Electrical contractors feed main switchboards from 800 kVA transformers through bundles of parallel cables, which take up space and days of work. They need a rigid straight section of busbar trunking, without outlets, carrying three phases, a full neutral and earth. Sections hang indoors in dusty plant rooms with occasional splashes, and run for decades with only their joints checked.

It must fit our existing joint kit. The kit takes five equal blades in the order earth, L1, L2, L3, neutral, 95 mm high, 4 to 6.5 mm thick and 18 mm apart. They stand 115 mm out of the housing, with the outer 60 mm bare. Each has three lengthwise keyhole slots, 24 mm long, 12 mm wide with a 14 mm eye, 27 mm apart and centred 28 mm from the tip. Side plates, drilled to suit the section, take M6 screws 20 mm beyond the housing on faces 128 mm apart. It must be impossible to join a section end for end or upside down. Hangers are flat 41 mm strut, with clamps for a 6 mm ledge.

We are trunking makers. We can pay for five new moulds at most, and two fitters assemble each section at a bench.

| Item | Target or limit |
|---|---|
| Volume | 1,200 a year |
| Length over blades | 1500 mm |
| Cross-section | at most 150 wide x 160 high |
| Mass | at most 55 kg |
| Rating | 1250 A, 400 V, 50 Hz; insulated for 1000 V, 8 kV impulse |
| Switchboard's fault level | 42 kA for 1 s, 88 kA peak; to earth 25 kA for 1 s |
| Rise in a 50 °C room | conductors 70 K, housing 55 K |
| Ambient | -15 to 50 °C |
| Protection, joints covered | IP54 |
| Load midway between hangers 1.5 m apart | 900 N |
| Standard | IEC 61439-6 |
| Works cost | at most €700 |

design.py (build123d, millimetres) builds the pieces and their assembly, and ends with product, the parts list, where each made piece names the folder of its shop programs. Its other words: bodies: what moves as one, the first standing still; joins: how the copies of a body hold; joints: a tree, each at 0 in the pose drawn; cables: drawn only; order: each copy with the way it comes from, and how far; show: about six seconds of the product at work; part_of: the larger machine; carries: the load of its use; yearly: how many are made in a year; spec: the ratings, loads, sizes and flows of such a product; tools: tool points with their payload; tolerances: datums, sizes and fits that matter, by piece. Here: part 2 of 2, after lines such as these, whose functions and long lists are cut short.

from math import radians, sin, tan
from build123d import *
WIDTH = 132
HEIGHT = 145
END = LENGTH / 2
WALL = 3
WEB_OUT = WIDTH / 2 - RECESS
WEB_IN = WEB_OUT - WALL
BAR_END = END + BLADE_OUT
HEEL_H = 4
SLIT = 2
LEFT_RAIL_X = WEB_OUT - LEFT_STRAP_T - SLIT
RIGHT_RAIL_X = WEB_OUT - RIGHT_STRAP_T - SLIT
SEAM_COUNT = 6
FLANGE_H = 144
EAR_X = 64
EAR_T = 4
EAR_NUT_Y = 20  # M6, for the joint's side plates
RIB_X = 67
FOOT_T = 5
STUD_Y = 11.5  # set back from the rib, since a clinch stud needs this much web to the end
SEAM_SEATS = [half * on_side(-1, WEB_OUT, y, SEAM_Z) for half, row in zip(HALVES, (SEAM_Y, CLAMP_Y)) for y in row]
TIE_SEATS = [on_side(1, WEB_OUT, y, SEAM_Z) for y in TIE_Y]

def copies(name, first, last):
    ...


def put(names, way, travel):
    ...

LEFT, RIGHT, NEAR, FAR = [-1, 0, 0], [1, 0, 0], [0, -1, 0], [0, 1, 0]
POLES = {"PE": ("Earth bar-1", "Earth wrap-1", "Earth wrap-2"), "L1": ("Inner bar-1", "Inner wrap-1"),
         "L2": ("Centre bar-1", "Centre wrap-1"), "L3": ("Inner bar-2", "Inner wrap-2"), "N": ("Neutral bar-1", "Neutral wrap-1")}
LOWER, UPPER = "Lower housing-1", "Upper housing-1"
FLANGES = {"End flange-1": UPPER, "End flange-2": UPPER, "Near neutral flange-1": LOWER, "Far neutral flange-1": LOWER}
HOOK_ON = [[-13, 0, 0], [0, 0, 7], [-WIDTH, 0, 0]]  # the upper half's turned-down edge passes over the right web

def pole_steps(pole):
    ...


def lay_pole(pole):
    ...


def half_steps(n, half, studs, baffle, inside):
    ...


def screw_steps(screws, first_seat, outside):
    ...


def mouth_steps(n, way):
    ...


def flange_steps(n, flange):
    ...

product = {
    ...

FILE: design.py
    "order": [
        # The lower half lies on its right web, so that all that comes from the left is laid in from above
        *half_steps(1, LOWER, copies("Flange stud", 5, 8), "Lower baffle", LEFT),
        {"group": "shimmed profile", "steps": [{"put": ["Pressure profile-1"]}, put(["Stack shim-1"], LEFT, 10)]},
        put(["@shimmed profile"], LEFT, WIDTH),
        # The core is laid up beforehand in a press, between its own profiles. Its shim brings the toes to the jaws' width
        # of the lot within 0.1, and the blocks cure with their lugs flush. Combs bolted to the blades carry it
        {"group": "core", "steps": [
            *pole_steps("PE"),
            put([*copies("Fan filler", 1, 2), "Earth liner-1"], RIGHT, WIDTH),
            *(step for pole in ("L1", "L2", "L3") for step in lay_pole(pole)),
            put(copies("Fan filler", 3, 4), RIGHT, WIDTH),
            *lay_pole("N"),
            put(["Stack liner-1"], RIGHT, WIDTH),
            put(copies("Clamp block", 3, 4), RIGHT, 40),
            put(copies("Clamp block", 1, 2), LEFT, 40)]},
        put(["@core"], LEFT, WIDTH),
        # Jaws, heels and the earth spacer's seat are brushed bright under joint compound; no adhesive is wet from here on
        put(["Earth profile-1", "Earth spacer-1"], LEFT, WIDTH),
        {"group": "upper half", "steps": half_steps(2, UPPER, copies("Flange stud", 1, 4), "Baffle", RIGHT)},
        {"put": ["@upper half"], "path": HOOK_ON},
        # All screws are entered, then tightened from the middle outward while a fixture keeps the halves' ends flush
        *screw_steps(copies("Housing screw", 1, SEAM_COUNT), 1, LEFT),
        *(put([name], LEFT, 50) for name in ("Earth washer-1", "Earth screw-1")),
        *screw_steps(copies("Housing screw", SEAM_COUNT + 1, len(SEAM_SEATS)), SEAM_COUNT + 1, RIGHT),
        *screw_steps(copies("Tie screw", 1, len(TIE_SEATS)), len(SEAM_SEATS) + 1, RIGHT),
        *mouth_steps(1, NEAR),
        *mouth_steps(2, FAR),
        # Each flange is held on its seats while its nuts are tightened
        *(step for n, flange in enumerate(FLANGES, 1) for step in flange_steps(n, flange)),
        put(["Rating plate-1"], RIGHT, 30),
    ],
    "show": [],
    # Each piece is measured from the faces that locate it
    "tolerances": {
        **{half: {"datums": [seat, [-rail_x - SLIT, 0, WALL + HEEL_H / 2], [0, END, WALL / 2]]}
           for half, seat, rail_x in (("Lower housing", [-WEB_IN, 0, WALL], LEFT_RAIL_X),
                                      ("Upper housing", [WEB_IN, 0, HEIGHT - WALL], RIGHT_RAIL_X))},
        **{flange: {"datums": [[0, -STUD_Y, 0], [FOOT_T, 0, FLANGE_H / 2 - WALL], [EAR_X - WEB_OUT - EAR_T / 2, EAR_NUT_Y, FLANGE_H / 2]]}
           for flange in ("End flange", "Near neutral flange", "Far neutral flange")},
    },
    "carries": [{"on": [UPPER], "newtons": 900}],  # the heavy mechanical load of IEC 61439-6
    "spec": {
        "size": [2 * BAR_END, 2 * RIB_X, HEIGHT],
        "grams": 49700,
        "volts": 400, "amps": 1250, "hz": 50, "ka": 42, "bil_kv": 8, "watts_lost": 350, "cooling": "AN", "celsius": [-15, 50],
        "ip": 54,  # of a run with its joints covered; a lone section has bare blades
        # The blades fit the maker's own joint kit, not a standard bar end; the ears take its side plates
        "mates": [*([bar, "busway joint blade"] for bar, *_ in POLES.values()), *([nut, "M6"] for nut in copies("Ear nut", 1, 8))],
        # A section is lifted out whole, in two slings round its housing
        "swap": {"pull": [0, 0, 1], "grip": LOWER, "release": "joint bolts", "live": False, "tools": True},
    },
}
